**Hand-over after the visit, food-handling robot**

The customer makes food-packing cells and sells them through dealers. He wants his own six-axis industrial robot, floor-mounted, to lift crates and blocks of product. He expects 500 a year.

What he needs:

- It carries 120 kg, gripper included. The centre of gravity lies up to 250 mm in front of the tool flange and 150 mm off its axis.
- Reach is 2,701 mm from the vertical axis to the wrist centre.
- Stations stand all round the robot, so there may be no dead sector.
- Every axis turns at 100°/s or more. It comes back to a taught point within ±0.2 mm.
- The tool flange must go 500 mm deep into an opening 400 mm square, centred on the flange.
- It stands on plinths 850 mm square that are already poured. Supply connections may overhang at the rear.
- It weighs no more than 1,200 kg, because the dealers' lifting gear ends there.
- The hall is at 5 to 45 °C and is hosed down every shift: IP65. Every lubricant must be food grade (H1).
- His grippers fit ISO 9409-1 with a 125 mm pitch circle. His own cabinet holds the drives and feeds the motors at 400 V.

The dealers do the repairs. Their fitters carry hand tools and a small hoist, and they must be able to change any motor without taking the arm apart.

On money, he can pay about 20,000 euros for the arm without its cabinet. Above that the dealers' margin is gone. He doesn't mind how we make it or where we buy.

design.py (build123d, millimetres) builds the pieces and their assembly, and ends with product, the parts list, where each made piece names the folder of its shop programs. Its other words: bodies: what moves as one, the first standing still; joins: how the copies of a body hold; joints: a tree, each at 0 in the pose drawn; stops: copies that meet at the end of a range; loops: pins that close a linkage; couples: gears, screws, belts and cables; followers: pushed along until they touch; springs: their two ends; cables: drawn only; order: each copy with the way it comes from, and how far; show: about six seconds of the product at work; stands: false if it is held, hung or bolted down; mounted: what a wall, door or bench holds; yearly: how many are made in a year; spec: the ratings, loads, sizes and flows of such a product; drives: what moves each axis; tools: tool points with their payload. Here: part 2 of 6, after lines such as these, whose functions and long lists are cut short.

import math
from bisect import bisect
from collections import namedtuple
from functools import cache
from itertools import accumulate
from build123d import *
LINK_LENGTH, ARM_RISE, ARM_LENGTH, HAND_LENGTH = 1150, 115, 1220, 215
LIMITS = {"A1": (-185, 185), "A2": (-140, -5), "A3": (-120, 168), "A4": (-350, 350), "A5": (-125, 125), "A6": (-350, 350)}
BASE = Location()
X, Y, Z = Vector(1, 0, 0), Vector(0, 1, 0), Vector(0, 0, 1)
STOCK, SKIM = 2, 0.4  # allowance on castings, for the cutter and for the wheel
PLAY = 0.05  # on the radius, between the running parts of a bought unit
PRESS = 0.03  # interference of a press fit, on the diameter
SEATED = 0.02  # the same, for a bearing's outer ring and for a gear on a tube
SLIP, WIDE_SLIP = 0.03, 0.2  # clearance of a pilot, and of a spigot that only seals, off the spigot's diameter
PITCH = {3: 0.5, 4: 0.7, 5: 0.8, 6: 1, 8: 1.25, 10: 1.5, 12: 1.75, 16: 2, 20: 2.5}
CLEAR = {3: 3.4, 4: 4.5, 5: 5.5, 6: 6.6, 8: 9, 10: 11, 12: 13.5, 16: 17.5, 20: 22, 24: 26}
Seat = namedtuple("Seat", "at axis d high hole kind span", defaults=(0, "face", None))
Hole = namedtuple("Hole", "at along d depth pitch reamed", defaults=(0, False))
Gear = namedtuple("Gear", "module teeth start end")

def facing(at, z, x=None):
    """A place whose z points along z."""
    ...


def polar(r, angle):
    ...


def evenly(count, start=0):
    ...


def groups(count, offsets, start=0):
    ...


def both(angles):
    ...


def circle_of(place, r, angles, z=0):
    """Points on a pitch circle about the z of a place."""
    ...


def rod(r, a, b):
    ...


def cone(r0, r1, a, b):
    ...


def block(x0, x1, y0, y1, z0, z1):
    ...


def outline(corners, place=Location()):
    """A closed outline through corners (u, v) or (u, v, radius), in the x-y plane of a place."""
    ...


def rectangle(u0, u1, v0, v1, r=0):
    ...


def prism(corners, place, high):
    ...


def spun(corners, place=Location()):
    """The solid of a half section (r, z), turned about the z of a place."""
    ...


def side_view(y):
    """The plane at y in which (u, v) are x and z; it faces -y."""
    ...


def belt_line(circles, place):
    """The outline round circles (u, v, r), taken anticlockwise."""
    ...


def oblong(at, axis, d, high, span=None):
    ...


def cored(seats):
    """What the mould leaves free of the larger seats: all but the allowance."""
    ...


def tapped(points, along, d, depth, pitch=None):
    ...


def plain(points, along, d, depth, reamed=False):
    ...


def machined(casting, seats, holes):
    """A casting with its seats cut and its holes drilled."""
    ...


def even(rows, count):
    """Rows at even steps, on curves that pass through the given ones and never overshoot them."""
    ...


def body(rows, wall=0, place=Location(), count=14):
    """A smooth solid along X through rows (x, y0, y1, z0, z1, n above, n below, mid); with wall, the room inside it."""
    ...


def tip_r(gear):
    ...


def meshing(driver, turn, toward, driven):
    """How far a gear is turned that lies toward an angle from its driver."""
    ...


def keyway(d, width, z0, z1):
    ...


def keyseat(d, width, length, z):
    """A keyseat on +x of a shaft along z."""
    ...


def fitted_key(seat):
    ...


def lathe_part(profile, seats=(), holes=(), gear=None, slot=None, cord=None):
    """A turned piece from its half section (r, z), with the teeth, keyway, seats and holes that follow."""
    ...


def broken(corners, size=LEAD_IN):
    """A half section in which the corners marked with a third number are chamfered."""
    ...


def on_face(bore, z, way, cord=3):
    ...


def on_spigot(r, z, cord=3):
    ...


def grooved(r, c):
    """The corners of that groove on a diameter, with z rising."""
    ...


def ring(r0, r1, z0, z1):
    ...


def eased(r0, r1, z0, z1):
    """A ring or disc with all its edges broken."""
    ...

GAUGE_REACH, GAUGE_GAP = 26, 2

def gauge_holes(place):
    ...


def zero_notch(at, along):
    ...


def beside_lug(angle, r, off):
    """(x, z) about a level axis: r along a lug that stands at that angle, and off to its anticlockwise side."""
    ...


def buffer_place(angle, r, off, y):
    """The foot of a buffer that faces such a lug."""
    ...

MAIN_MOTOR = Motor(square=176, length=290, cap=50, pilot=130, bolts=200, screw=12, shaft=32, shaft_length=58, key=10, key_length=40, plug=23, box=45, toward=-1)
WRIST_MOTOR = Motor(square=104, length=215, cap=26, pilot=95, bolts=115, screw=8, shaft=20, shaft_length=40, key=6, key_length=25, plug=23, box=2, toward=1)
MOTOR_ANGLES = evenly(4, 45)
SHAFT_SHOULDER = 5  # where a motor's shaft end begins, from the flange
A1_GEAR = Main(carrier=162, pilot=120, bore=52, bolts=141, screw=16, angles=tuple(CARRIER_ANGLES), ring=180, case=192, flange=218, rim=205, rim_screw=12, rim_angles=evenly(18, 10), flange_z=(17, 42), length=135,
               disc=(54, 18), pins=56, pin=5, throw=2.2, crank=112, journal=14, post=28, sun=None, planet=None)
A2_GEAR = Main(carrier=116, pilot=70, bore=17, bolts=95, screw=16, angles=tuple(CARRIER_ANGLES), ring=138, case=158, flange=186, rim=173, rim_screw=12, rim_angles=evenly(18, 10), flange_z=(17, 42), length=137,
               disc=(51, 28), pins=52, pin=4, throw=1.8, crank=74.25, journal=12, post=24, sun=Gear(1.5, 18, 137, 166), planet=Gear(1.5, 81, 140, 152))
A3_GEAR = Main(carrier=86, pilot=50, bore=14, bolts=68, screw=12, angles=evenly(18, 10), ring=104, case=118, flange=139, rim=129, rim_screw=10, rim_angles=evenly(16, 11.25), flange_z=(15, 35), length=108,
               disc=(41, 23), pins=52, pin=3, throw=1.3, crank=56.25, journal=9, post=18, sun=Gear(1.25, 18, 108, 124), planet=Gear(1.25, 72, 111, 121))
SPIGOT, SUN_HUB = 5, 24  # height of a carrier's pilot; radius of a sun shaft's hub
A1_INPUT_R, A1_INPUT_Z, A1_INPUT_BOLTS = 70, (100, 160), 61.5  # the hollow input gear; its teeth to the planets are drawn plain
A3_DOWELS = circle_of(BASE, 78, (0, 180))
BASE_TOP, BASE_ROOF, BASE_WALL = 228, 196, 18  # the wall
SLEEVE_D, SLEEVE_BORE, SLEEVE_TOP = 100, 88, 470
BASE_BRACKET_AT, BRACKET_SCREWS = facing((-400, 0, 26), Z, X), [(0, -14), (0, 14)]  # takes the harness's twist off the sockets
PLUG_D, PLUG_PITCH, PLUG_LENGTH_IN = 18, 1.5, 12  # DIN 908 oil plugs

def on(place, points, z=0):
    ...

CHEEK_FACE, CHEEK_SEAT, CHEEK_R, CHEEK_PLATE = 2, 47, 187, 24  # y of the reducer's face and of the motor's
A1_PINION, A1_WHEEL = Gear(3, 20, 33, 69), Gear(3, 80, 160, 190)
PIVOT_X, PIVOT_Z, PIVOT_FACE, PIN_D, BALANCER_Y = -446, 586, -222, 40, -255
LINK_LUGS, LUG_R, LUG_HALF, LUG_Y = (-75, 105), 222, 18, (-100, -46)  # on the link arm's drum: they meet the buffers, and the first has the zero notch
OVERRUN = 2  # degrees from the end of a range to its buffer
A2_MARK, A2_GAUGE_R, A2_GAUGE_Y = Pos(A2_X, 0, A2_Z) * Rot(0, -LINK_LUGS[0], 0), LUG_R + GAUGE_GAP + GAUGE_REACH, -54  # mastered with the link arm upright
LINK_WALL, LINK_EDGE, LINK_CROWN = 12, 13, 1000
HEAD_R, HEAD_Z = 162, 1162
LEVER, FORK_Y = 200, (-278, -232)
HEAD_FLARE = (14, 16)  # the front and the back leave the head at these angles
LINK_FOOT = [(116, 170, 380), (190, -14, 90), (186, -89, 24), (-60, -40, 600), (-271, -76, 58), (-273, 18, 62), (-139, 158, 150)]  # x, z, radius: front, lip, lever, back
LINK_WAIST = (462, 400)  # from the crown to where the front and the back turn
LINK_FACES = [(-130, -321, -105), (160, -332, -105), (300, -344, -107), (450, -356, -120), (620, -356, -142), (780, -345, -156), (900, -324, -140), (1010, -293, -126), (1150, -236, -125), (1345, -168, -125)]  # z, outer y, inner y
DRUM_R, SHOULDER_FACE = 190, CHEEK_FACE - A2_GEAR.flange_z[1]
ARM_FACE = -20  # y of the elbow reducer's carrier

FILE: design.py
ELBOW_FACE, ELBOW_HUB_R, ELBOW_FLOOR = ARM_FACE - A3_GEAR.flange_z[1], 141, -161
ELBOW_OPENING = [(0, HEAD_Z, 121), (-8, 1018, 34)]
GROOVE_X, GROOVE_HALF, GROOVE_DEEP = -14, 46, 9
LINK_PADS = [(0, -340, 148), (0, -342, 852)]
LINK_BOSSES = [(x, -364, z) for x in (-86, 70) for z in (442, 600)]
FINGER_ANGLE, FINGER_R, FINGER_HALF, FINGER_Y = 171, 178, 15, -103  # on the elbow's hub: it meets the A3 buffers
A3_MARK, A3_GAUGE_Y = Rot(0, 75, 0), -80  # mastered with the arm square to the link arm
HEAD_BOSS = (-78, -191, 1284)
CLAMP_POST, LINK_CLAMPS = 63, [facing((x, y, z), -Y, X) for x, y, z in ((-72, -165, 250), (-8, -199, 900))]  # hold the harness inside
LEVER_SEAT, PIN_SCREW_R, PIN_SCREW_ANGLES = -300, (11, 31), (35, 215)  # into the pin, and into the lever
LINK_PLUGS = [facing((-70, -186, -76), -Y), facing((-DRUM_R - 2, -125, 0), -X), *[facing((x, ELBOW_FLOOR - 1, LINK_LENGTH + z), -Y) for x, z in ((-62, 30), (84, 4))]]  # drain and filler of A2 and A3
LINK_EARTH = facing((-20, -184, -88), -Y)
A2_ON_LINK, A3_ON_LINK = side_view(CHEEK_FACE), Pos(0, 0, LINK_LENGTH) * side_view(ARM_FACE)
LINK_SEATS = [
    Seat((0, SHOULDER_FACE, 0), Y, 2 * DRUM_R + 8, 1, 2 * A2_GEAR.case - 10),
    Seat((0, SHOULDER_FACE - 22, 0), Y, 2 * A2_GEAR.case, 22, 2 * A2_GEAR.case, "seal"),
    Seat((0, ELBOW_FACE, LINK_LENGTH), Y, 2 * ELBOW_HUB_R + 8, 1, 2 * A3_GEAR.case - 10),
    Seat((0, ELBOW_FACE - 18, LINK_LENGTH), Y, 2 * A3_GEAR.case, 18, 2 * A3_GEAR.case, "seal"),
    Seat((-LEVER, LEVER_SEAT, 0), -Y, 90, 16, 30, "bore"),
    Seat((-LEVER, FORK_Y[1] + 30, 0), -Y, PIN_D + SLIP, FORK_Y[1] + 30 - LEVER_SEAT, 0, "fit"),
    *[Seat(p, -Y, 50, 1, 0, "face", X * 104) for p in LINK_PADS],
    *[Seat(p, -Y, 32, 1) for p in LINK_BOSSES],
    *[Seat(p.position, -Y, 36, 1) for p in LINK_PLUGS[2:]],
]
LINK_HOLES = [
    *tapped(circle_of(side_view(SHOULDER_FACE), A2_GEAR.rim, A2_GEAR.rim_angles), -Y, 12, 24),
    *tapped(circle_of(Pos(0, 0, LINK_LENGTH) * side_view(ELBOW_FACE), A3_GEAR.rim, A3_GEAR.rim_angles), -Y, 10, 20),
    *tapped(circle_of(Pos(-LEVER, 0, 0) * side_view(LEVER_SEAT), PIN_SCREW_R[1], PIN_SCREW_ANGLES), Y, 8, 14),
    *tapped([Vector(p) + X * x for p in LINK_PADS for x in (-15, 15)], Y, 8, 12),
    *tapped(LINK_BOSSES, Y, 12, 16),
    *tapped([LINK_EARTH.position], Y, 6, 10),
    *[Hole(p.position, -Plane(p).z_dir, PLUG_D, 28, PLUG_PITCH) for p in LINK_PLUGS],
    *plain([c.position + Y * CLAMP_POST for c in LINK_CLAMPS], -Y, CLEAR[6], CLAMP_POST),
    zero_notch((Rot(0, -LINK_LUGS[0], 0) * Pos(LUG_R, A2_GAUGE_Y, 0)).position, Plane(Rot(0, -LINK_LUGS[0], 0)).x_dir * -1),
    zero_notch((Pos(0, 0, LINK_LENGTH) * A3_MARK * Pos(ELBOW_HUB_R + 1, A3_GAUGE_Y, 0)).position, Plane(A3_MARK).x_dir * -1),
]


def link_faces(wall=0):
    """All that lies between the crowned outer face and the inner one."""
    wires, half = [], 300
    for z, outer, inner, *_ in even([(*row, 0, 0) for row in LINK_FACES], 16):
        outer, inner = outer + wall * 1.05, inner - wall
        drop = min(half**2 / (2 * LINK_CROWN), 0.6 * (inner - outer))
        a, b, c, d = (-half, outer + drop, z), (half, outer + drop, z), (half, inner, z), (-half, inner, z)
        wires.append(Wire([Edge.make_three_point_arc(a, (0, outer, z), b), Edge.make_line(b, c), Edge.make_line(c, d), Edge.make_line(d, a)]))
    return Solid.make_loft(wires)


def link_beam():
    """The link arm's flowing body, with its edges rounded."""
    crowns, top = [HEAD_R / math.tan(math.radians(45 - flare / 2)) for flare in HEAD_FLARE], HEAD_Z + HEAD_R
    front, back = [(crown - polar(t, flare)[1], top - polar(t, flare)[0]) for crown, t, flare in zip(crowns, LINK_WAIST, HEAD_FLARE)]
    corners = [(-back[0], back[1], 800), (-crowns[1], top, HEAD_R), (crowns[0], top, HEAD_R), (*front, 900), *LINK_FOOT]
    beam = (prism(corners, side_view(0), 400) & link_faces()).solid()
    return beam.fillet(LINK_EDGE, [e for e in beam.edges() if abs((e @ 0 - e @ 1).normalized().Y) < 0.95])


def link_room():
    corners = [(-112, -120), (-124, 200, 300), (-90, 925, 600), (-116, 1030, 15), (120, 1030, 15), (82, 876, 500), (103, 168, 380), (172, -14, 60), (168, -120)]
    return prism(corners, side_view(0), 400) & link_faces(LINK_WALL)


@cache
def link_casting():
    drum_at, hub_at = side_view(0), Pos(0, 0, LINK_LENGTH) * side_view(0)
    drum = spun([(0, -SHOULDER_FACE - STOCK), (DRUM_R, -SHOULDER_FACE - STOCK), (DRUM_R, 150, 40), (130, 184, 60), (0, 184)], drum_at)
    hub = spun([(0, -ELBOW_FACE - STOCK), (ELBOW_HUB_R, -ELBOW_FACE - STOCK), (ELBOW_HUB_R + 3, 138), (106, -ELBOW_FLOOR, 40), (0, -ELBOW_FLOOR)], hub_at)
    rows = even([(*row, 0, 0) for row in LINK_FACES[:7]], 10)
    groove = lambda wall: Solid.make_loft([Wire(Edge.make_ellipse(GROOVE_HALF + 12 + wall, 30 + wall, Plane((GROOVE_X, y - 30 + GROOVE_DEEP * min(1, (880 - z) / 200), z)))) for z, y, *_ in rows[:-1] + [(850, -334)]])
    gusset = Solid.make_loft([outline(rectangle(x0, x1, -130, y, 12), Pos(0, 0, z)) for z, x0, x1, y in ((110, -62, 128, -46), (205, -52, 108, -58), (290, -42, 100, -88), (400, -30, 92, -104))])
    bosses = [cone(13, 27, Vector(p) - Y * STOCK, Vector(p) + Y * 30) for p in LINK_BOSSES]
    pads = [Solid.make_loft([outline(rectangle(-a, a, z - b, z + b, 8), side_view(y + down)) for a, b, down in ((66, 17, -STOCK), (74, 25, 22))]) for _, y, z in LINK_PADS]
    lugs = [prism(rectangle(DRUM_R - 15, LUG_R, -LUG_HALF, LUG_HALF, 5), Rot(0, -a, 0) * side_view(LUG_Y[1]), LUG_Y[1] - LUG_Y[0]) for a in LINK_LUGS]
    finger = prism(rectangle(ELBOW_HUB_R - 6, FINGER_R, -FINGER_HALF, FINGER_HALF, 4), Pos(0, 0, LINK_LENGTH) * Rot(0, -FINGER_ANGLE, 0) * side_view(FINGER_Y), 38)
    posts = [cone(12, 15, c.position, c.position + Y * CLAMP_POST) for c in LINK_CLAMPS]
    opening = Solid.extrude(Face(belt_line(ELBOW_OPENING, side_view(ELBOW_FLOOR + 19))), Y * -200)
    relief = lambda wall: prism([(-300, -120), (wall - 120, -120), (wall - 120, 100), (wall - 150, 190), (-300, 190)], side_view(-90), 105 + wall)
    with BuildPart() as link:
        add(link_beam())
        add(opening, mode=Mode.SUBTRACT)
        fillet([e for e in link.edges(Select.NEW) if max((e @ 0).Y, (e @ 1).Y) < ELBOW_FLOOR], 6)  # the harness leaves over this edge
        add(groove(0), mode=Mode.SUBTRACT)
        add(relief(0), mode=Mode.SUBTRACT)  # the lever stands clear of the column
        add([drum, hub, finger, *lugs])
        add(gusset)
        add([*bosses, *pads, cone(7, 12, HEAD_BOSS, Vector(HEAD_BOSS) + Y * 12)])
        add(link_room().cut(drum, hub, relief(LINK_WALL), groove(LINK_WALL), *bosses, *pads), mode=Mode.SUBTRACT)  # the wall follows the groove
        add(posts)
        fork = [(-LEVER + x, z) for x, z in (polar(150, 100), polar(150, 160), polar(150, 230), polar(130, 310))]
        add([prism([*fork, (-LEVER + 30, 0)], side_view(FORK_Y[1]), FORK_Y[1] - FORK_Y[0]), rod(50, (-LEVER, FORK_Y[0], 0), (-LEVER, FORK_Y[1], 0))], mode=Mode.SUBTRACT)
        add([cone(15, 18, *[(p * Pos(0, 0, z)).position for z in (STOCK * (k > 1), -15)]) for k, p in enumerate(LINK_PLUGS)])
        add(spun([(0, 60), (A2_GEAR.case + 3, 60), (A2_GEAR.case + 10, 95), (A2_GEAR.case + 10, 146, 25), (125, 168, 30), (0, 168)], drum_at), mode=Mode.SUBTRACT)
        add(spun([(0, 71), (A3_GEAR.case + 2, 71), (A3_GEAR.case + 2, 136, 8), (102, 148, 20), (0, 148)], hub_at), mode=Mode.SUBTRACT)
        add(cored([s for s in LINK_SEATS if s.kind != "face"]), mode=Mode.SUBTRACT)
    return link.part


def make_link_arm():
    return machined(link_casting(), LINK_SEATS, LINK_HOLES)


# ---------------------------------------------------------------- arm
ARM_REAR, ARM_NOSE, ARM_R, ARM_WALL = -140, 710, 120, 9
ARM_ROWS = [(ARM_REAR + 8, -111, 111, 70, 235, 6, 4, 165), (-40, -112, 110, 45, 232, 4.5, 3, 150), (80, -114, 110, 18, 229, 3, 2.4, 130), (210, -114, 112, 4, 227, 2.3, 2.1, 118), (350, -114, 114, 5, 227, 2, 2, 117),
            (530, -118, 118, -1, 233, 2, 2, 116), (ARM_NOSE - 12, -121, 121, -6, 237, 2, 2, ARM_RISE)]
SCOOP_R, FAR_FACE, ARM_INNER, FLANGE_OPENING = 146, 82, 3, 85
ARM_HUB = [(ARM_FACE + STOCK, 134, 250), (20, 139, 256), (55, 137, 240), (FAR_FACE + STOCK, 124, 190)]  # y, radius, how far the gusset reaches
ARM_WEB = [(0, 0, 120), (100, -62, 72), (215, 40, 40)]
# Pinion and wheel of each wrist axis. A6 takes nearly all its ratio in the reducer, so that its small mitre gears carry 7.4 N m (16 at peak)
WRIST_STAGES = {**dict.fromkeys(("A4", "A5"), (Gear(2, 20, 0, 18), Gear(2, 56, 0, 16))), "A6": (Gear(1.5, 40, 0, 18), Gear(1.5, 50, 0, 16))}
SHAFT_ANGLES = {"A4": 135, "A5": 45, "A6": 310}  # about the arm's axis, from +y toward +z
SHAFT_CENTRES = {axis: Vector(*polar(pinion.module * (pinion.teeth + wheel.teeth) / 2, SHAFT_ANGLES[axis])) for axis, (pinion, wheel) in WRIST_STAGES.items()}
SHAFT_WAY = 22.5  # radius of the cored way for a drive shaft's coupling
NOSE_AT, REAR_AT = facing((ARM_NOSE, 0, ARM_RISE), X, Y), facing((ARM_REAR, 0, ARM_RISE), X, Y)
NOSE_PILOT, NOSE_SPIGOT, NOSE_RECESS, NOSE_DOWEL = 104, 9, (94, 15), 135
A4_RIM, A4_CASE_ANGLES, NOSE_ANGLES = 111.5, evenly(4), groups(4, (-22, -11, 11, 22))  # of each five screws the middle one keeps the wrist together, and four hold it to the arm
WRIST_MOTOR_AT = {axis: REAR_AT * Pos(at) * Rot(0, 0, turn) for (axis, at), turn in zip(SHAFT_CENTRES.items(), (-90, 0, 0))}
A3_AT = side_view(ARM_FACE)
FLANGE_BOLTS, FLANGE_ANGLES, NECK_R = 100, (0, 70, 110, 180, 250, 290), 31
ARM_LUGS = [(297, 12, 265), (-82, 12, 265)]  # for a tool hose's holder
CLAMP_AT, PLUG_BRACKET_AT, SIDE_PAD = facing((322, -120, 120), -Y, -X), facing((312, -10, -2), -Z, Y), (428, -122, 116)
SIDE_BOSS, UNDER_PAD = facing((215, -116, 84), -Y, X), facing((393, -35, 5), -Z, Y)
A3_BUFFER, A3_STOP_R = (20, 30, 20), 162  # on a block under the elbow
A3_CONTACTS = [(FINGER_ANGLE + end - 90 + way * OVERRUN, way * (FINGER_HALF + A3_BUFFER[2])) for end, way in zip(LIMITS["A3"][::-1], (1, -1))]
A3_STOPS = [buffer_place(angle, A3_STOP_R, off, FINGER_Y - A3_BUFFER[0] / 2) for angle, off in A3_CONTACTS]
A3_GAUGE_R = ELBOW_HUB_R + 1 + GAUGE_GAP + GAUGE_REACH
A3_GAUGE_AT = A3_MARK * facing((A3_GAUGE_R, A3_GAUGE_Y, 0), X, Y)
NOSE_TOOLING = plain(on(NOSE_AT, [(-22, 77), (22, 77), (40, -13)], -NOSE_RECESS[1]), -X, CLEAR[6], 19)  # draw bolts hold it upright by these while its ends are cut

ARM_SEATS = [
    Seat(A3_AT.position, -Y, 2 * A3_GEAR.carrier + 13, 1, 2 * A3_GEAR.pilot - 10),
    Seat((0, ARM_FACE + SPIGOT + 1, 0), -Y, 2 * A3_GEAR.pilot, SPIGOT + 1, 50, "fit"),
    Seat((0, FAR_FACE, 0), Y, 236, 1, 2 * FLANGE_OPENING - 10),
    Seat((0, FAR_FACE - 28, 0), Y, 2 * FLANGE_OPENING, 28, 2 * FLANGE_OPENING, "seal"),
    Seat((0, ARM_INNER, 0), Y, 2 * FLANGE_OPENING - 2, 1, 50),
    Seat((0, ARM_FACE + 4, 0), Y, 2 * NECK_R, ARM_INNER - ARM_FACE - 4, 2 * NECK_R, "seal"),
    Seat(NOSE_AT.position, X, 2 * ARM_R + 10, 1, 2 * NOSE_PILOT - 10),
    Seat(NOSE_AT.position - X * (NOSE_SPIGOT + 1), X, 2 * NOSE_PILOT, NOSE_SPIGOT + 1, 2 * NOSE_RECESS[0] - 4, "seal"),
    Seat(REAR_AT.position + Z * 5, -X, 330, 1),
    *[Seat(at.position + X * 20, -X, WRIST_MOTOR.pilot, 20, WRIST_MOTOR.pilot, "fit") for at in WRIST_MOTOR_AT.values()],
]
ARM_HOLES = [
    *plain(circle_of(A3_AT, A3_GEAR.bolts, A3_GEAR.angles), Y, CLEAR[12], ARM_INNER - ARM_FACE),
    *tapped(circle_of(side_view(FAR_FACE), FLANGE_BOLTS, FLANGE_ANGLES), -Y, 8, 18),
    *plain([(A3_AT * Pos(p)).position for p in A3_DOWELS], Y, 10, ARM_INNER - ARM_FACE, True),
    *tapped(circle_of(NOSE_AT, A4_RIM, NOSE_ANGLES), -X, 8, 24),
    *plain(circle_of(NOSE_AT, A4_RIM, [NOSE_DOWEL]), -X, 8, 14, True),
    *tapped([p for at in WRIST_MOTOR_AT.values() for p in circle_of(at, WRIST_MOTOR.bolts / 2, MOTOR_ANGLES)], X, 8, 18),
    *tapped([Vector(p) + X * x for p in ARM_LUGS for x in (-14, 14)], -Z, 10, 18),
    *tapped([Vector(SIDE_PAD) + X * x for x in (-18, 18)], Y, 8, 12),
    *tapped(on(CLAMP_AT, BRACKET_SCREWS), Y, 8, 14),
    *tapped(on(PLUG_BRACKET_AT, BRACKET_SCREWS), Z, 8, 14),
    *tapped([UNDER_PAD.position - X * 16], Z, 8, 12),
    *[Hole(s.position, -Plane(s).z_dir, 8, 14, PITCH[8]) for s in A3_STOPS],
    *gauge_holes(A3_GAUGE_AT),
]


def arm_hub(wall=0):
    rows = [(y, r, reach, 0, 0) for y, r, reach in ARM_HUB]
    return Solid.make_loft([belt_line([(0, 0, r - wall), (reach - 30, 52, 42 - wall)], side_view(y)) for y, r, reach, *_ in even(rows, 6)])


@cache
def arm_casting():
    rear = facing((ARM_REAR - STOCK, 0, 0), X, Y)
    pads = [oblong(at.position, -Plane(at).z_dir, 28, 24, Plane(at).y_dir * 32) for at in (CLAMP_AT, PLUG_BRACKET_AT, UNDER_PAD, facing(SIDE_PAD, -Y, Z))] + [cone(11, 17, SIDE_BOSS.position, SIDE_BOSS.position + Y * 22)]
    lugs = [Solid.make_loft([outline(rectangle(x - a, x + a, y - b, y + b, 9), Pos(0, 0, z - down)) for a, b, down in ((40, 22, 42), (29, 14, 0))]) for x, y, z in ARM_LUGS]
    dimples = [Solid.make_loft([outline(rectangle(-w, w, r, 140, 3), NOSE_AT * Rot(0, 0, a - 90) * Pos(0, 0, z)) for w, r, z in ((5, 121, -100), (17, 111, -46))], True) for a in evenly(4, 45)]
    backing = [rod(22, *(circle_of(NOSE_AT, 123, [a], z)[0] for z in (-90, -20))) for a in evenly(4, 45)]
    scoop = lambda r, y: rod(r, (0, y, 0), (0, -150, 0))
    relief = lambda r, y: rod(r, (0, y, 0), (0, 150, 0))
    (first, ahead), (last, behind) = A3_CONTACTS
    flat = [tuple((A3_MARK * Pos(A3_GAUGE_R, 0, z)).position)[::2] for z in (-30, 30)]
    stop = lambda r: [beside_lug(first, r, ahead), beside_lug(first, FINGER_R, ahead), *flat, beside_lug(last, FINGER_R, behind), beside_lug(last, r, behind)]
    along = lambda centre, z: (NOSE_AT * Pos(centre + Z * z)).position
    guides = [rod(SHAFT_WAY + 9, along(c, -110), along(c, -20)) for c in SHAFT_CENTRES.values()]  # their funnels lead the drive shafts onto the pinions' couplings
    with BuildPart() as arm:
        add(body(ARM_ROWS))
        add(spun([(0, -24), (ARM_R - 3, -24), (ARM_R + 3, -14, 4), (ARM_R + 3, STOCK), (0, STOCK)], NOSE_AT))
        add(prism([(-11, 8, 10), (98, 8, 10), (98, 100, 8), (114, 112, 8), (114, 237, 30), (-114, 237, 30), (-114, 112, 8), (-11, 100, 8)], rear, 22))
        add(prism(rectangle(-8, 80, 14, 110, 10), rear * Pos(0, 0, 10), 60))
        add(rod(WRIST_MOTOR.pilot / 2 + 6, *((WRIST_MOTOR_AT["A6"] * Pos(0, 0, z)).position for z in (10, 30))))  # closes the A6 motor's seat
        add(scoop(FINGER_R + 3, FINGER_Y + 2), mode=Mode.SUBTRACT)  # room for the link arm's finger
        add([prism(stop(120), side_view(6), 6 - FINGER_Y + A3_BUFFER[0]), Solid.extrude(Face(belt_line(ARM_WEB, side_view(8))), Y * (ARM_FACE + STOCK - 7))])
        add(scoop(SCOOP_R, ARM_FACE + STOCK + 1), mode=Mode.SUBTRACT)  # and for its hub
        add(arm_hub())
        add(relief(119, FAR_FACE + STOCK), mode=Mode.SUBTRACT)  # room for the A3 motor
        add([rod(A3_GEAR.carrier + 6, (0, ARM_FACE - STOCK, 0), (0, 0, 0)), *pads, *lugs])
        add(dimples, mode=Mode.SUBTRACT)
        walls = [scoop(SCOOP_R + 8, ARM_INNER + STOCK), scoop(FINGER_R + 11, FINGER_Y + 10), relief(128, FAR_FACE - 24), *pads]
        add((body(ARM_ROWS, ARM_WALL) & block(ARM_REAR + 19, ARM_NOSE - 32, -200, 200, -200, 300)).cut(*walls, *backing, *guides), mode=Mode.SUBTRACT)
        add(arm_hub(ARM_WALL + 2) & block(ARM_REAR + 19, 300, ARM_INNER + STOCK, FAR_FACE - 24, -200, 200), mode=Mode.SUBTRACT)
        add([rod(SHAFT_WAY, at.position, at.position + X * reach) for at, reach in zip(WRIST_MOTOR_AT.values(), (90, 90, 290))], mode=Mode.SUBTRACT)
        add(block(ARM_REAR + 19, ARM_REAR + 94, ARM_INNER + STOCK, SHAFT_CENTRES["A6"].X + 12, 40, 110), mode=Mode.SUBTRACT)  # joins the hub's room to the tube's
        add([spun([(0, -111), (SHAFT_WAY + 5, -111), (SHAFT_WAY, -90), (SHAFT_WAY, 5), (0, 5)], NOSE_AT * Pos(c)) for c in SHAFT_CENTRES.values()], mode=Mode.SUBTRACT)
        add([rod(r, NOSE_AT.position - X * deep, NOSE_AT.position + X * 5) for r, deep in ((32, 50), NOSE_RECESS)], mode=Mode.SUBTRACT)
        add(cored([s for s in ARM_SEATS if s.kind != "face"]), mode=Mode.SUBTRACT)
    return arm.part


def make_arm():
    return machined(arm_casting(), ARM_SEATS, ARM_HOLES + NOSE_TOOLING)


# ---------------------------------------------------------------- input gears of the main axes
SHAFT_FIT = (MAIN_MOTOR.shaft + SLIP) / 2  # slides onto the motor's 32 k6 shaft, up to its shoulder; the key drives it and the set screw keeps it there
SET_SCREW = Hole(Vector(0, SUN_HUB, 22), -Y, 6, 11, PITCH[6])  # from the motor's face
A1_PINION_PROFILE = broken([(SHAFT_FIT, SHAFT_SHOULDER, 1), (SUN_HUB, SHAFT_SHOULDER, 1), (SUN_HUB, A1_PINION.start), (tip_r(A1_PINION), A1_PINION.start), (tip_r(A1_PINION), A1_PINION.end), (SHAFT_FIT, A1_PINION.end, 1)])
A1_PINION_KEYWAY = (MAIN_MOTOR.shaft, MAIN_MOTOR.key, SHAFT_SHOULDER, A1_PINION.end)


def make_a1_pinion():
    return lathe_part(A1_PINION_PROFILE, holes=[SET_SCREW], gear=A1_PINION, slot=A1_PINION_KEYWAY)


A1_WHEEL_WEB = A1_WHEEL.start + 12
A1_WHEEL_PROFILE = broken([(A1_GEAR.bore + 1, A1_WHEEL.start), (A1_INPUT_R, A1_WHEEL.start), (A1_INPUT_R, A1_WHEEL.start - 4, 1), (A1_INPUT_R + 10, A1_WHEEL.start - 4), (A1_INPUT_R + 10, A1_WHEEL.start),
                           (tip_r(A1_WHEEL), A1_WHEEL.start), (tip_r(A1_WHEEL), A1_WHEEL.end), (104, A1_WHEEL.end), (98, A1_WHEEL_WEB), (A1_GEAR.bore + 1, A1_WHEEL_WEB, 1)])
A1_WHEEL_HOLES = plain(circle_of(BASE, A1_INPUT_BOLTS, evenly(8), A1_WHEEL_WEB), -Z, CLEAR[6], 12)


def make_a1_wheel():
    return lathe_part(A1_WHEEL_PROFILE, holes=A1_WHEEL_HOLES, gear=A1_WHEEL)


MOTOR_FLANGE_THICK = 18
A3_MOTOR_AT = facing((0, FAR_FACE + MOTOR_FLANGE_THICK, 0), -Y, -Z)
SUN_SHAFTS = {"A2": (A2_GEAR, CHEEK_FACE - CHEEK_SEAT), "A3": (A3_GEAR, ARM_FACE - FAR_FACE - MOTOR_FLANGE_THICK)}  # reducer, z of the motor's face
SUN_MOUTH, SUN_KEYWAY, SUN_BORE = SHAFT_SHOULDER, 56, 61  # from the motor's face


def sun_profile(axis):
    """Its toothed end runs close to the link arm's wall, which would keep it in mesh if the set screw let go."""
    g, z = SUN_SHAFTS[axis]
    bore, stem = SHAFT_FIT, math.floor(tip_r(g.sun) - 2.25 * g.sun.module - 0.4)
    return broken([(0, z + SUN_BORE), (bore, z + SUN_BORE), (bore, z + SUN_MOUTH, 1), (SUN_HUB, z + SUN_MOUTH, 1), (SUN_HUB, z + SUN_BORE + 5), (stem + 3, z + SUN_BORE + 9), (stem, z + SUN_BORE + 14),
                   (stem, g.sun.start - 10), (tip_r(g.sun), g.sun.start), (tip_r(g.sun), g.sun.end), (0, g.sun.end)])


def sun_teeth(axis):
    return SUN_SHAFTS[axis][0].sun._replace(start=SUN_SHAFTS[axis][0].sun.start - 10)


def sun_keyway(axis):
    return MAIN_MOTOR.shaft, MAIN_MOTOR.key, SUN_SHAFTS[axis][1] + SUN_MOUTH, SUN_SHAFTS[axis][1] + SUN_KEYWAY


def sun_holes(axis):
    return [SET_SCREW._replace(at=SET_SCREW.at + Z * SUN_SHAFTS[axis][1])]


def make_sun_shaft(axis):
    return lathe_part(sun_profile(axis), holes=sun_holes(axis), gear=sun_teeth(axis), slot=sun_keyway(axis))


# The A3 motor's flange, with the neck that carries the oil past the wrist shafts; z = 0 is the motor's face.
NECK_END, NECK_SPIGOT, FLANGE_SPIGOT = 110, NECK_R - WIDE_SLIP / 2, FLANGE_OPENING - SLIP / 2
NECK_CORD, FLANGE_CORD = on_spigot(NECK_R, 103), on_spigot(FLANGE_OPENING, MOTOR_FLANGE_THICK + 4.5, 2)
MOTOR_FLANGE_PROFILE = broken([(SUN_HUB + 2, 5), (MAIN_MOTOR.pilot / 2, 5), (MAIN_MOTOR.pilot / 2, 0, 1), (111, 0, 1), (111, MOTOR_FLANGE_THICK, 1), (FLANGE_SPIGOT, MOTOR_FLANGE_THICK),
                               *grooved(FLANGE_SPIGOT, FLANGE_CORD), (FLANGE_SPIGOT, MOTOR_FLANGE_THICK + 8, 1), (NECK_SPIGOT, MOTOR_FLANGE_THICK + 8), *grooved(NECK_SPIGOT, NECK_CORD), (NECK_SPIGOT, NECK_END, 1), (SUN_HUB + 2, NECK_END)])
MOTOR_FLANGE_AT = side_view(FAR_FACE + MOTOR_FLANGE_THICK)
MOTOR_FLANGE_SEATS = [Seat(p, -Z, 14, 9, 0, "bore") for p in circle_of(BASE, FLANGE_BOLTS, FLANGE_ANGLES, 9)]
MOTOR_FLANGE_HOLES = [*plain(circle_of(BASE, FLANGE_BOLTS, FLANGE_ANGLES), Z, CLEAR[8], MOTOR_FLANGE_THICK), *tapped(circle_of(BASE, MAIN_MOTOR.bolts / 2, MOTOR_ANGLES), Z, 12, MOTOR_FLANGE_THICK + 4)]


def make_motor_flange():
    return lathe_part(MOTOR_FLANGE_PROFILE, MOTOR_FLANGE_SEATS, MOTOR_FLANGE_HOLES)


SLEEVE_PROFILE = broken([(SLEEVE_BORE / 2, BASE_ROOF, 1), ((SLEEVE_D + 3 * PRESS) / 2, BASE_ROOF, 1), ((SLEEVE_D + 3 * PRESS) / 2, SLEEVE_TOP, 1), (SLEEVE_BORE / 2, SLEEVE_TOP, 1)], 1.5)


def make_cable_sleeve():
    return lathe_part(SLEEVE_PROFILE)


# ---------------------------------------------------------------- wrist: input housing and shafts (z runs along the arm, from the wrist's centre)
ALONG = facing((0, 0, 0), X, Y)
HOUSING_Z, HOUSING_FLOOR, HOUSING_BORE, BOSS_TOP = (ARM_NOSE - ARM_LENGTH, -385), -468, 101, -443
HOUSING_REAR = HOUSING_Z[0] - NOSE_SPIGOT
A4_FLANGE_END, A4_FACE = -352, -323
A4_BOLTS, A4_ANGLES, A4_PILOT, A4_INPUT_R, A4_INPUT_END = 88, groups(4, (-21, -7, 7, 21)), 60, 25, -420
GEAR_PLANES = {"A4": -418, "A5": -440, "A6": -462}  # where each wheel begins
BEARINGS = {"7202": (15, 35, 11), "6201": (12, 32, 10), "6004": (20, 42, 12), "6204": (20, 47, 14), "6005": (25, 47, 12), "6805": (25, 37, 7), "6809": (45, 58, 7), "NA6908": (40, 62, 41)}
# Each pinion has an open bearing in the oil, close behind its teeth, then the seal, and a greased and sealed bearing at the rear.
PINION_D, PINION_END, REAR_BEARING = 20, -556, -508
PINION_SHOULDER = {"A4": BOSS_TOP, "A5": BOSS_TOP, "A6": HOUSING_FLOOR}
FRONT_BEARING = {axis: z - BEARINGS["6204"][2] for axis, z in PINION_SHOULDER.items()}
PINION_AT = {axis: Pos(SHAFT_CENTRES[axis]) * Rot(0, 0, meshing(wheel, 0, SHAFT_ANGLES[axis], pinion)) for axis, (pinion, wheel) in WRIST_STAGES.items()}
HOUSING_PLUGS = [facing((*polar(ARM_R - 2, a), -424), (*polar(1, a), 0), Z) for a in (45, 270)]
HOUSING_SPIGOT, HOUSING_CORD = NOSE_PILOT - SLIP / 2, on_spigot(NOSE_PILOT, HOUSING_Z[0] - 4.5, 2)
HOUSING_PROFILE = broken([(0, HOUSING_REAR), (HOUSING_SPIGOT, HOUSING_REAR, 1), *grooved(HOUSING_SPIGOT, HOUSING_CORD), (HOUSING_SPIGOT, HOUSING_Z[0]), (ARM_R, HOUSING_Z[0], 1), (ARM_R, HOUSING_Z[1], 1), (0, HOUSING_Z[1])], 1)
HOUSING_SEATS = [
    Seat((0, 0, BOSS_TOP), Z, 2 * HOUSING_BORE, HOUSING_Z[1] - BOSS_TOP, 90, "seal"),
    Seat(SHAFT_CENTRES["A6"] + Z * HOUSING_FLOOR, Z, 66, BOSS_TOP - HOUSING_FLOOR, 0, "bore"),
    *[Seat(c + Z * FRONT_BEARING[axis], Z, 47 - SEATED, BEARINGS["6204"][2], 0, "fit") for axis, c in SHAFT_CENTRES.items()],
    *[Seat(c + Z * (REAR_BEARING + 11), Z, 35, FRONT_BEARING[axis] - REAR_BEARING - 11, 0, "fit") for axis, c in SHAFT_CENTRES.items()],
    *[Seat(c + Z * (REAR_BEARING + 12), -Z, 42 - SEATED, REAR_BEARING + 12 - HOUSING_REAR, 0, "fit") for c in SHAFT_CENTRES.values()],
    *[Seat(p.position, Plane(p).z_dir, 26, 2, 0, "bore") for p in HOUSING_PLUGS],
]
HOUSING_HOLES = [
    *[h for z, way in zip(HOUSING_Z, (Z, -Z)) for h in plain(circle_of(BASE, A4_RIM, NOSE_ANGLES, z), way, CLEAR[8], 64)],  # through, from both ends
    *tapped(circle_of(BASE, A4_RIM, A4_CASE_ANGLES, HOUSING_Z[1]), -Z, 8, 20),
    *plain(circle_of(BASE, A4_RIM, [NOSE_DOWEL], HOUSING_Z[0]), Z, 8 - SEATED, 12, True),
    *[Hole(p.position, -Plane(p).z_dir, PLUG_D, 21, PLUG_PITCH) for p in HOUSING_PLUGS],
]


@cache
def housing_hollows():
    """What stays as cast: the oil room and the recess behind it, round the pinions' bosses."""
    floor, bore = HOUSING_FLOOR + STOCK, HOUSING_BORE - STOCK
    boss = lambda c, z0, z1: oblong(c + c.normalized() * 15 + Z * z0, Z, 60, z1 - z0, c.normalized() * 30)  # runs out into the wall
    room = spun([(0, floor), (bore, floor, 3), (bore, HOUSING_Z[1] + 3), (0, HOUSING_Z[1] + 3)])
    recess = spun([(0, HOUSING_REAR - 3), (92, HOUSING_REAR - 3), (90, floor - 16, 10), (0, floor - 16)])
    return [room.cut(*(boss(SHAFT_CENTRES[axis], floor - 1, BOSS_TOP + STOCK) for axis in ("A4", "A5"))), recess.cut(*(boss(c, HOUSING_REAR - 4, floor - 15) for c in SHAFT_CENTRES.values()))]


def housing_casting():
    bores = [rod(14, c + Z * (HOUSING_REAR - 3), c + Z * HOUSING_Z[1]) for c in SHAFT_CENTRES.values()]
    return spun(ring(0, ARM_R + STOCK, HOUSING_REAR - STOCK, HOUSING_Z[1] + STOCK)).cut(*housing_hollows(), *bores)


def make_input_housing():
    with BuildPart() as housing:
        add(lathe_part(HOUSING_PROFILE, HOUSING_SEATS, HOUSING_HOLES))
        add(housing_hollows(), mode=Mode.SUBTRACT)
    return housing.part


def pinion_teeth(axis):
    pinion = WRIST_STAGES[axis][0]
    return pinion._replace(start=GEAR_PLANES[axis] - 1, end=GEAR_PLANES[axis] - 1 + pinion.end)


def pinion_profile(axis):
    g, r, clip, shoulder = pinion_teeth(axis), PINION_D / 2, REAR_BEARING, PINION_SHOULDER[axis]
    return broken([(0, PINION_END), (r, PINION_END, 1), (r, clip - 1.3), (9.5, clip - 1.3), (9.5, clip), (r, clip), (r, shoulder), (13, shoulder), (13, g.start), (tip_r(g), g.start), (tip_r(g), g.end), (0, g.end)], 1)


PINION_KEY = keyseat(PINION_D, 6, 20, PINION_END + 13)


def make_pinion_shaft(axis):
    return lathe_part(pinion_profile(axis), [PINION_KEY], gear=pinion_teeth(axis))


TUBE_D, TUBE_BORE, TUBE_END, INNER_D, INNER_END = 25, 15, -27.6, 12, -14
WHEEL_HUBS = {"A4": (2 * A4_INPUT_R, 6, 0, 0), "A5": (TUBE_D, 5, 14.3, 4), "A6": (INNER_D, 4, 11, 5.8)}  # bore, key, hub's radius and length
WHEEL_TIGHT = {"A4": 0, "A5": SEATED, "A6": PRESS}  # the A4 wheel slides onto its key, so that no press loads the reducer's bearings, and a circlip holds it
A4_CIRCLIP = (47, 57, 2)  # DIN 471 for a shaft of 50: groove, outside, thickness


def wheel_profile(axis):
    (d, _, hub, more), wheel = WHEEL_HUBS[axis], WRIST_STAGES[axis][1]
    bore, tip, wide = (d - WHEEL_TIGHT[axis]) / 2, tip_r(wheel), wheel.end
    return broken([(bore, 0, 1), (tip, 0), (tip, wide), *([(hub + 4, wide), (hub + 4, wide + more - 2), (hub, wide + more - 2), (hub, wide + more)] if hub else []), (bore, wide + more, 1)])


def wheel_keyway(axis):
    d, key, _, more = WHEEL_HUBS[axis]
    return d, key, 0, WRIST_STAGES[axis][1].end + more


def make_wheel(axis):
    return lathe_part(wheel_profile(axis), gear=WRIST_STAGES[axis][1], slot=wheel_keyway(axis))


# Each drive shaft plugs in between two backlash-free jaw couplings, whose hubs are clamped on at the bench. It is a tube, so that it whirls at 6200 rpm, above the motors' 4600.
DRIVE_SHAFT_D, DRIVE_SHAFT_WALL = 24, 3
COUPLING_D, COUPLING_HUB, COUPLING_GAP, JAW_HIGH, JAW_ROOT = 40, 25, 16, 14, 12.5
SHAFT_ENDS = [Pos(0, 0, ARM_REAR - ARM_LENGTH + WRIST_MOTOR.shaft_length), facing((0, 0, PINION_END), -Z, X)]  # of the motor and of the pinion
TUBE_ENDS = [end * facing((0, 0, COUPLING_GAP), -Z, -X) for end in SHAFT_ENDS]
DRIVE_SHAFT_LENGTH = TUBE_ENDS[1].position.Z - TUBE_ENDS[0].position.Z


def jaw(angle, z0, z1):
    """A twelfth of the coupling's ring."""
    return Solid.revolve(Face(outline(ring(JAW_ROOT, COUPLING_D / 2, z0, z1), Rot(0, 0, angle - 15) * Rot(90, 0, 0))), 30, Axis.Z)


@cache
def make_coupling(bore):  # a slit hub; its clamp screw is drawn as one with it, and the jaws without their lead-ins
    with BuildPart() as hub:
        add(spun(broken([(bore / 2, -COUPLING_HUB, 1), (COUPLING_D / 2, -COUPLING_HUB, 1), (COUPLING_D / 2, 0), (bore / 2, 0)])))
        add([jaw(a, 0, JAW_HIGH) for a in evenly(3)])
        add([block(-COUPLING_D, 0, -0.75, 0.75, -COUPLING_HUB, 0), rod(4.5, (-16, 4, -12), (-16, COUPLING_D, -12))], mode=Mode.SUBTRACT)
        add([rod(2.5, (-16, -1, -12), (-16, 4, -12)), rod(3.5, (-16, 4, -12), (-16, 7, -12))])
        if bore == PINION_D:
            add(keyway(bore, 6, -COUPLING_HUB, 3), mode=Mode.SUBTRACT)
    return hub.part


@cache
def make_spider():
    with BuildPart() as spider:
        add(spun(ring(6, JAW_ROOT, 2, COUPLING_GAP - 2)))
        add([jaw(a, 0, COUPLING_GAP) for a in evenly(6, 30)])
    return spider.part


@cache
def make_drive_shaft():
    return lathe_part(ring(DRIVE_SHAFT_D / 2 - DRIVE_SHAFT_WALL, DRIVE_SHAFT_D / 2, 0, DRIVE_SHAFT_LENGTH))


# HK1210 cups in ground N6 seats. A pair at each end of the tube carries the A6 shaft's overhung gear; the press of the tube's own gear closes the outer seat by 0.01.
NEEDLE_D, NEEDLE_LENGTH, NEEDLE_SPAN = 16, 10, 45
NEEDLE_SEATS = [(15.99, 0, 20), (15.98, 20, NEEDLE_SPAN + NEEDLE_LENGTH + 3)]  # bore, and from where to where: for the outer cup and the inner
NEEDLES = (GEAR_PLANES["A5"] + NEEDLE_SPAN, GEAR_PLANES["A5"], TUBE_END - NEEDLE_LENGTH - NEEDLE_SPAN, TUBE_END - NEEDLE_LENGTH)
TUBE_KEYS = [keyseat(TUBE_D, 5, 16, z) for z in (GEAR_PLANES["A5"] + 10, TUBE_END - 10)]
TUBE_MOUTHS = ((Z * GEAR_PLANES["A5"], Z), (Z * TUBE_END, -Z))
TUBE_HOLES = [Hole(at, way, d, end) for d, _, end in NEEDLE_SEATS for at, way in TUBE_MOUTHS]
INNER_KEYS = [keyseat(INNER_D, 4, 16, GEAR_PLANES["A6"] + 10), keyseat(INNER_D, 4, 10, INNER_END - 6.5)]
INNER_PROFILE = eased(0, INNER_D / 2, GEAR_PLANES["A6"], INNER_END)


def make_a5_tube():
    return lathe_part(ring(TUBE_BORE / 2, TUBE_D / 2, GEAR_PLANES["A5"], TUBE_END), TUBE_KEYS, TUBE_HOLES)


def make_a6_shaft():
    return lathe_part(INNER_PROFILE, INNER_KEYS)


# ---------------------------------------------------------------- wrist reducers: cycloidal, each with its own output bearing
A4_HOLES = tapped(circle_of(BASE, A4_BOLTS, A4_ANGLES, A4_FACE), -Z, 8, 17)
ACROSS = facing((0, 0, 0), Y, X)  # z along the A5 axis
HUB_R, DISC_R, DISC_BACK = 52, 76, 32
A5_BOLTS, A5_ANGLES, A5_PILOT, A5_CASE_R, A5_RIM, A5_FLANGE = 66, both((36, 51, 72, 86, 100, 114)), 42, 75, 83, (112, 124)
A5_RIM_ANGLES = evenly(20, 9)
A5_HOLES = tapped(circle_of(BASE, A5_BOLTS, A5_ANGLES, HUB_R), Z, 8, 18)
HEAD_FACE, HEAD_OD, A6_PILOT, A6_RIM, A6_RIM_ANGLES, A6_FLANGE_END, A6_FACE = 147, 180, 58, 83.5, both((20, 39, 58, 118, 130, 142)), 178, 192
A6_BOLTS, A6_ANGLES, A6_RECESS, A6_CARRIER_R, A6_NOSE_R = 50, evenly(12, 15), 25, 58, 77
A6_ZERO, HEAD_DOWEL = 90, 0  # angles of the flange's dowel, pin hole and zero line, and of the case's dowel
A4_GAUGE_AT = Pos(*polar(100, 45), A4_FACE + GAUGE_REACH)
SHIM = 0.5  # chosen at the bench, for 0.06 of backlash in each pair of mitre gears
A6_HOLES = tapped(circle_of(BASE, A6_BOLTS, A6_ANGLES, A6_FACE), -Z, 8, 16)
SIDE_GEAR = Gear(2, 27, 73, 87)
SIDE_STEP = SIDE_GEAR.module * SIDE_GEAR.teeth  # from the A5 axis to the idler, and on to the second cross shaft
WRIST_RATIOS = {"A4": 51, "A5": 53, "A6": 81}
A4_CASE_CORD, A4_CORD = on_spigot(HOUSING_BORE, HOUSING_Z[1] - 5.5), on_face(2 * A4_PILOT + 6, A4_FACE, 1)
A5_CORD, A6_CORD = on_face(2 * A5_PILOT + 6, HUB_R, -1), on_face(2 * A6_PILOT + 6, HEAD_FACE, -1)


def make_a4_case():
    rear = HOUSING_Z[1]
    return lathe_part(broken([(86, rear - 10), (HOUSING_BORE - SLIP / 2, rear - 10, 1), (HOUSING_BORE - SLIP / 2, rear), (ARM_R, rear, 1), (ARM_R, A4_FLANGE_END, 1), (104, A4_FLANGE_END), (104, A4_FACE - GAUGE_GAP, 1), (96, A4_FACE - GAUGE_GAP), (96, A4_FACE - 24), (86, A4_FACE - 24)], 1),
                      holes=[*plain(circle_of(BASE, A4_RIM, (*A4_CASE_ANGLES, *NOSE_ANGLES), rear), Z, CLEAR[8], A4_FLANGE_END - rear), zero_notch(A4_GAUGE_AT.position - Z * (GAUGE_REACH + GAUGE_GAP), -Z)._replace(d=5)], cord=A4_CASE_CORD)


def make_a4_carrier():
    return lathe_part(broken([(A4_INPUT_R + 3 + PLAY, HOUSING_Z[1] - 6), (86 - PLAY, HOUSING_Z[1] - 6), (86 - PLAY, A4_FACE - 23.9), (96 - PLAY, A4_FACE - 23.9), (96 - PLAY, A4_FACE), (A4_PILOT - SLIP / 2, A4_FACE), (A4_PILOT - SLIP / 2, A4_FACE + SPIGOT, 1),
                              (16, A4_FACE + SPIGOT), (16, A4_FACE - 11.9), (A4_INPUT_R + 7, A4_FACE - 11.9), (A4_INPUT_R + 7, A4_FACE - 22.1), (A4_INPUT_R + 3 + PLAY, A4_FACE - 22.1)]), holes=A4_HOLES, cord=A4_CORD)

def make_a4_input():
    wheel, r, tip = GEAR_PLANES["A4"], A4_INPUT_R - SLIP / 2, A4_INPUT_END - 3
    wheel_end, groove_r, groove = wheel + WRIST_STAGES["A4"][1].end, A4_CIRCLIP[0] / 2, wheel - A4_CIRCLIP[2] - 0.15
    with BuildPart() as shaft:
        add(spun([(18.5, A4_INPUT_END), (20, A4_INPUT_END), (20, tip), (r - 0.5, tip), (r, tip + 0.5), (r, groove), (groove_r, groove), (groove_r, wheel), (r, wheel), (r, wheel_end), (A4_INPUT_R + 3, wheel_end),
                  (A4_INPUT_R + 3, A4_FACE - 22), (A4_INPUT_R + 6, A4_FACE - 22), (A4_INPUT_R + 6, A4_FACE - 12), (16.5, A4_FACE - 12), (16.5, A4_INPUT_END + 7), (18.5, A4_INPUT_END + 7)]))
        add(fitted_key(keyseat(2 * A4_INPUT_R, 6, 14, wheel_end - 8)))
    return shaft.part


def make_a5_case():
    (f0, f1), r = A5_FLANGE, A5_CASE_R - SLIP / 2
    return lathe_part(broken([(0, f1 - 6), (60, f1 - 6), (60, HUB_R + 20), (r, HUB_R + 20, 1), (r, f0), (91, f0), (91, f1), (60, f1), (60, f1 + 3, 1), (0, f1 + 3)]), holes=plain(circle_of(BASE, A5_RIM, A5_RIM_ANGLES, f1), -Z, CLEAR[6], f1 - f0))


def make_a5_carrier():
    end = A5_FLANGE[1] - 6.1
    return lathe_part(broken([(16 + PLAY, HUB_R - SPIGOT), (A5_PILOT - SLIP / 2, HUB_R - SPIGOT, 1), (A5_PILOT - SLIP / 2, HUB_R), (A5_CASE_R - 1, HUB_R), (A5_CASE_R - 1, HUB_R + 19.9), (60 - PLAY, HUB_R + 19.9), (60 - PLAY, end), (16 + PLAY, end), (16 + PLAY, end - 9.9), (19 + PLAY, end - 9.9), (19 + PLAY, end - 20.1), (16 + PLAY, end - 20.1)]), holes=A5_HOLES, cord=A5_CORD)


# A mitre gear slides onto the key of a reducer's input, and an end washer and screw clamp it against its shim, so that no press loads the reducer's bearings
A5_INPUT_KEY, A5_INPUT_HOLES, A5_END_WASHER = keyseat(TUBE_D, 5, 16, 10 - TUBE_END), tapped([(0, 0, -TUBE_END)], Z, 6, 12), (6.6, 30, 4)


def make_a5_input():
    end, shoulder, r = A5_FLANGE[1] - 6.1, A5_BEVEL.back + SHIM, journal_r(A5_BEVEL)
    return lathe_part([(0, -TUBE_END), (r, -TUBE_END), (r, shoulder), (16, shoulder), (16, end - 20), (19, end - 20), (19, end - 10), (16, end - 10), (16, end), (0, end)], [A5_INPUT_KEY], A5_INPUT_HOLES)


def zero_line(r, z, way, length):
    """A half-round groove across a rim."""
    return Seat((*polar(r + 0.7, A6_ZERO), z - way * length), Z * way, 3, length, 0, "bore")


def make_a6_case():
    r = A6_PILOT - SLIP / 2
    profile = [(10 + PLAY, HEAD_FACE - 9), (r, HEAD_FACE - 9, 1), (r, HEAD_FACE), (HEAD_OD / 2, HEAD_FACE, 1), (HEAD_OD / 2, A6_FLANGE_END, 1), (A6_NOSE_R, A6_FLANGE_END), (A6_NOSE_R, A6_FACE - 2, 1),
               (A6_CARRIER_R, A6_FACE - 2), (A6_CARRIER_R, HEAD_FACE + 3), (10 + PLAY, HEAD_FACE + 3)]
    holes = [*plain(circle_of(BASE, A6_RIM, A6_RIM_ANGLES, A6_FLANGE_END), -Z, CLEAR[6], A6_FLANGE_END - HEAD_FACE), *plain(circle_of(BASE, A6_RIM, [HEAD_DOWEL], HEAD_FACE), Z, 6, 12)]
    return lathe_part(broken(profile, 1), [zero_line(A6_NOSE_R, A6_FACE - 2, 1, 10)], holes, cord=A6_CORD)


def make_a6_carrier():
    r = A6_CARRIER_R - PLAY
    return lathe_part([(0, A6_FACE - 10), (10 + PLAY, A6_FACE - 10), (10 + PLAY, HEAD_FACE + 3.1), (r, HEAD_FACE + 3.1), (r, A6_FACE), (A6_RECESS, A6_FACE), (A6_RECESS, A6_FACE - 5), (0, A6_FACE - 5)],
                      holes=[*A6_HOLES, *plain(circle_of(BASE, A6_BOLTS, [A6_ZERO], A6_FACE), -Z, 6, 12)])


MITRE_KEY = 21.5  # from an A6 mitre gear's apex to the middle of its key
A6_INPUT_TIP = 2 * SIDE_STEP + 15.5
A6_INPUT_KEY = keyseat(INNER_D, 4, 12, A6_INPUT_TIP + 7)
A6_INPUT_HOLES, A6_END_WASHER = tapped([(0, 0, A6_INPUT_TIP)], Z, 4, 11), (4.5, 16, 3)


def make_a6_input():
    shoulder, r = 2 * SIDE_STEP + A6_BEVEL.back + SHIM, journal_r(A6_BEVEL)
    return lathe_part([(0, A6_INPUT_TIP), (r, A6_INPUT_TIP), (r, shoulder), (10, shoulder), (10, A6_FACE - 10.1), (0, A6_FACE - 10.1)], [A6_INPUT_KEY], A6_INPUT_HOLES)


# ---------------------------------------------------------------- mitre gears, bought in matched sets; z runs from the apex
Bevel = namedtuple("Bevel", "module teeth face bore tight key hub back nose")
A5_BEVEL = Bevel(module=2.5, teeth=26, face=12, bore=TUBE_D, tight=SEATED, key=5, hub=21, back=46, nose=16)
A6_BEVEL = Bevel(module=2, teeth=20, face=9, bore=INNER_D, tight=PRESS, key=4, hub=13, back=29, nose=10)
A6_DRIVER = A6_BEVEL._replace(back=26, nose=11.5)
MITRE_THINNING = 0.03  # what each tooth is ground under its size
THRUST_WASHER = (12.25, 24, 1.5)  # takes the driver's thrust to the end of the A5 tube


def journal_r(b):
    """Of a shaft that the gear slides onto."""
    return (b.bore - b.tight - SLIP) / 2


def before_bevel(b, off):
    """A place that far before the gear's front face, looking toward the apex."""
    reach = b.module * b.teeth * math.sqrt(0.5)
    return facing((0, 0, (1 - b.face / reach) * (reach + 1.25 * b.module) * math.sqrt(0.5) - off), -Z)


@cache
def make_bevel(b):
    m, c = b.module, math.sqrt(0.5)
    reach = m * b.teeth * c  # cone distance, and the pitch radius of the spur gear on the back cone
    inner = 1 - b.face / reach
    at = lambda up, k=1: (k * (reach + up) * c, k * (reach - up) * c)  # r, z of a point that far above the pitch cone
    involute = lambda r: math.sqrt(max((r / (reach * 0.94)) ** 2 - 1, 0)) - math.acos(min(reach * 0.94 / r, 1))
    gap = lambda up: (reach + up) * math.sin((math.pi * m / 2 + MITRE_THINNING) / (2 * reach) + involute(reach + up) - involute(reach))
    ups = (-1.25 * m, -0.5 * m, 0, 0.5 * m, 1.3 * m)
    flanks = [(up, -1) for up in ups] + [(up, 1) for up in ups[::-1]]
    cutter = Solid.make_loft([Wire.make_polygon([(at(up, k)[0], way * k * gap(up), at(up, k)[1]) for up, way in flanks]) for k in (inner - 0.08, 1.06)], True)
    heel, toe = at(-1.6 * m), at(-1.25 * m, inner)
    with BuildPart() as gear:
        add(spun([((b.bore - b.tight) / 2, toe[1]), toe, at(m, inner), at(m), heel, (b.hub, heel[1]), (b.hub, b.back - 1.5), (b.nose, b.back - 1.5), (b.nose, b.back), ((b.bore - b.tight) / 2, b.back)]))
        add([cutter.rotate(Axis.Z, a) for a in evenly(b.teeth, 180 / b.teeth)], mode=Mode.SUBTRACT)
        add(keyway(b.bore, b.key, 0, b.back), mode=Mode.SUBTRACT)
    return gear.part


# ---------------------------------------------------------------- wrist body
BODY_FLANGE, BODY_FLANGE_R, BODY_FRONT, FRONT_CAP = A4_FACE + 26, 100, 46, (72, 9)
SLEEVE_SPIGOT, SLEEVE_FLANGE, SLEEVE_Z, SLEEVE_BOLTS = 45, 60, (30, 63, 68), 26.5
NEAR = side_view(0)  # z along the A5 axis, toward the side cover
BODY_PLUG = facing((-264, 42, -42), (0, 1, -1), X)
SWIVEL_SEAL = (SLEEVE_SPIGOT, BEARINGS["6809"][1], 5)
SWIVEL_BEARING = HUB_R - SWIVEL_SEAL[2] - BEARINGS["6809"][2]
ZERO_PLATE_AT, ZERO_SCREWS = Pos(-126, 0, -12) * side_view(-56), [(-9, 0), (9, 0)]
BODY_SEATS = [
    Seat((A4_FACE, 0, 0), -X, 2 * BODY_FLANGE_R + 22, 1, 2 * A4_PILOT - 10),
    Seat((A4_FACE + SPIGOT + 1, 0, 0), -X, 2 * A4_PILOT, SPIGOT + 1, 84, "fit"),
    Seat((BODY_FRONT, 0, 0), X, FRONT_CAP[0] + 6, DISC_R - BODY_FRONT, 60, "bore"),
    Seat((BODY_FRONT - 14, 0, 0), X, FRONT_CAP[0], 14, FRONT_CAP[0], "fit"),
    Seat((-A5_BEVEL.back - 12, 0, 0), X, 47, 11, 34, "fit"),
    Seat((0, HUB_R, 0), Y, 2 * DISC_R + 8, 1, 70),
    Seat((0, HUB_R - SPIGOT - 1, 0), Y, 2 * A5_PILOT, SPIGOT + 1, 70, "fit"),
    Seat((0, -HUB_R, 0), -Y, 2 * HUB_R + 4, 1, 30),
    Seat((0, -SWIVEL_BEARING, 0), -Y, SWIVEL_SEAL[1] - SEATED, HUB_R - SWIVEL_BEARING, SLEEVE_SPIGOT, "fit"),
    Seat(ZERO_PLATE_AT.position, -Y, 30, 1, 0, "face", X * 24),
    *[Seat(p, -Y, 14, STOCK, 0, "bore") for p in circle_of(ACROSS, A5_BOLTS, A5_ANGLES, DISC_BACK)],
    Seat(BODY_PLUG.position, Plane(BODY_PLUG).z_dir, 26, 4, 0, "bore"),
]
BODY_HOLES = [
    *plain(circle_of(ALONG, A4_BOLTS, A4_ANGLES, A4_FACE), X, CLEAR[8], BODY_FLANGE - A4_FACE),
    *plain(circle_of(ACROSS, A5_BOLTS, A5_ANGLES, HUB_R), -Y, CLEAR[8], HUB_R - DISC_BACK),
    Hole(BODY_PLUG.position, -Plane(BODY_PLUG).z_dir, PLUG_D, 18, PLUG_PITCH),
    *tapped(on(ZERO_PLATE_AT, ZERO_SCREWS), Y, 4, 7),
    *tapped([(-120, -54, 6)], Y, 4, 4),
    *gauge_holes(ALONG * A4_GAUGE_AT),
]
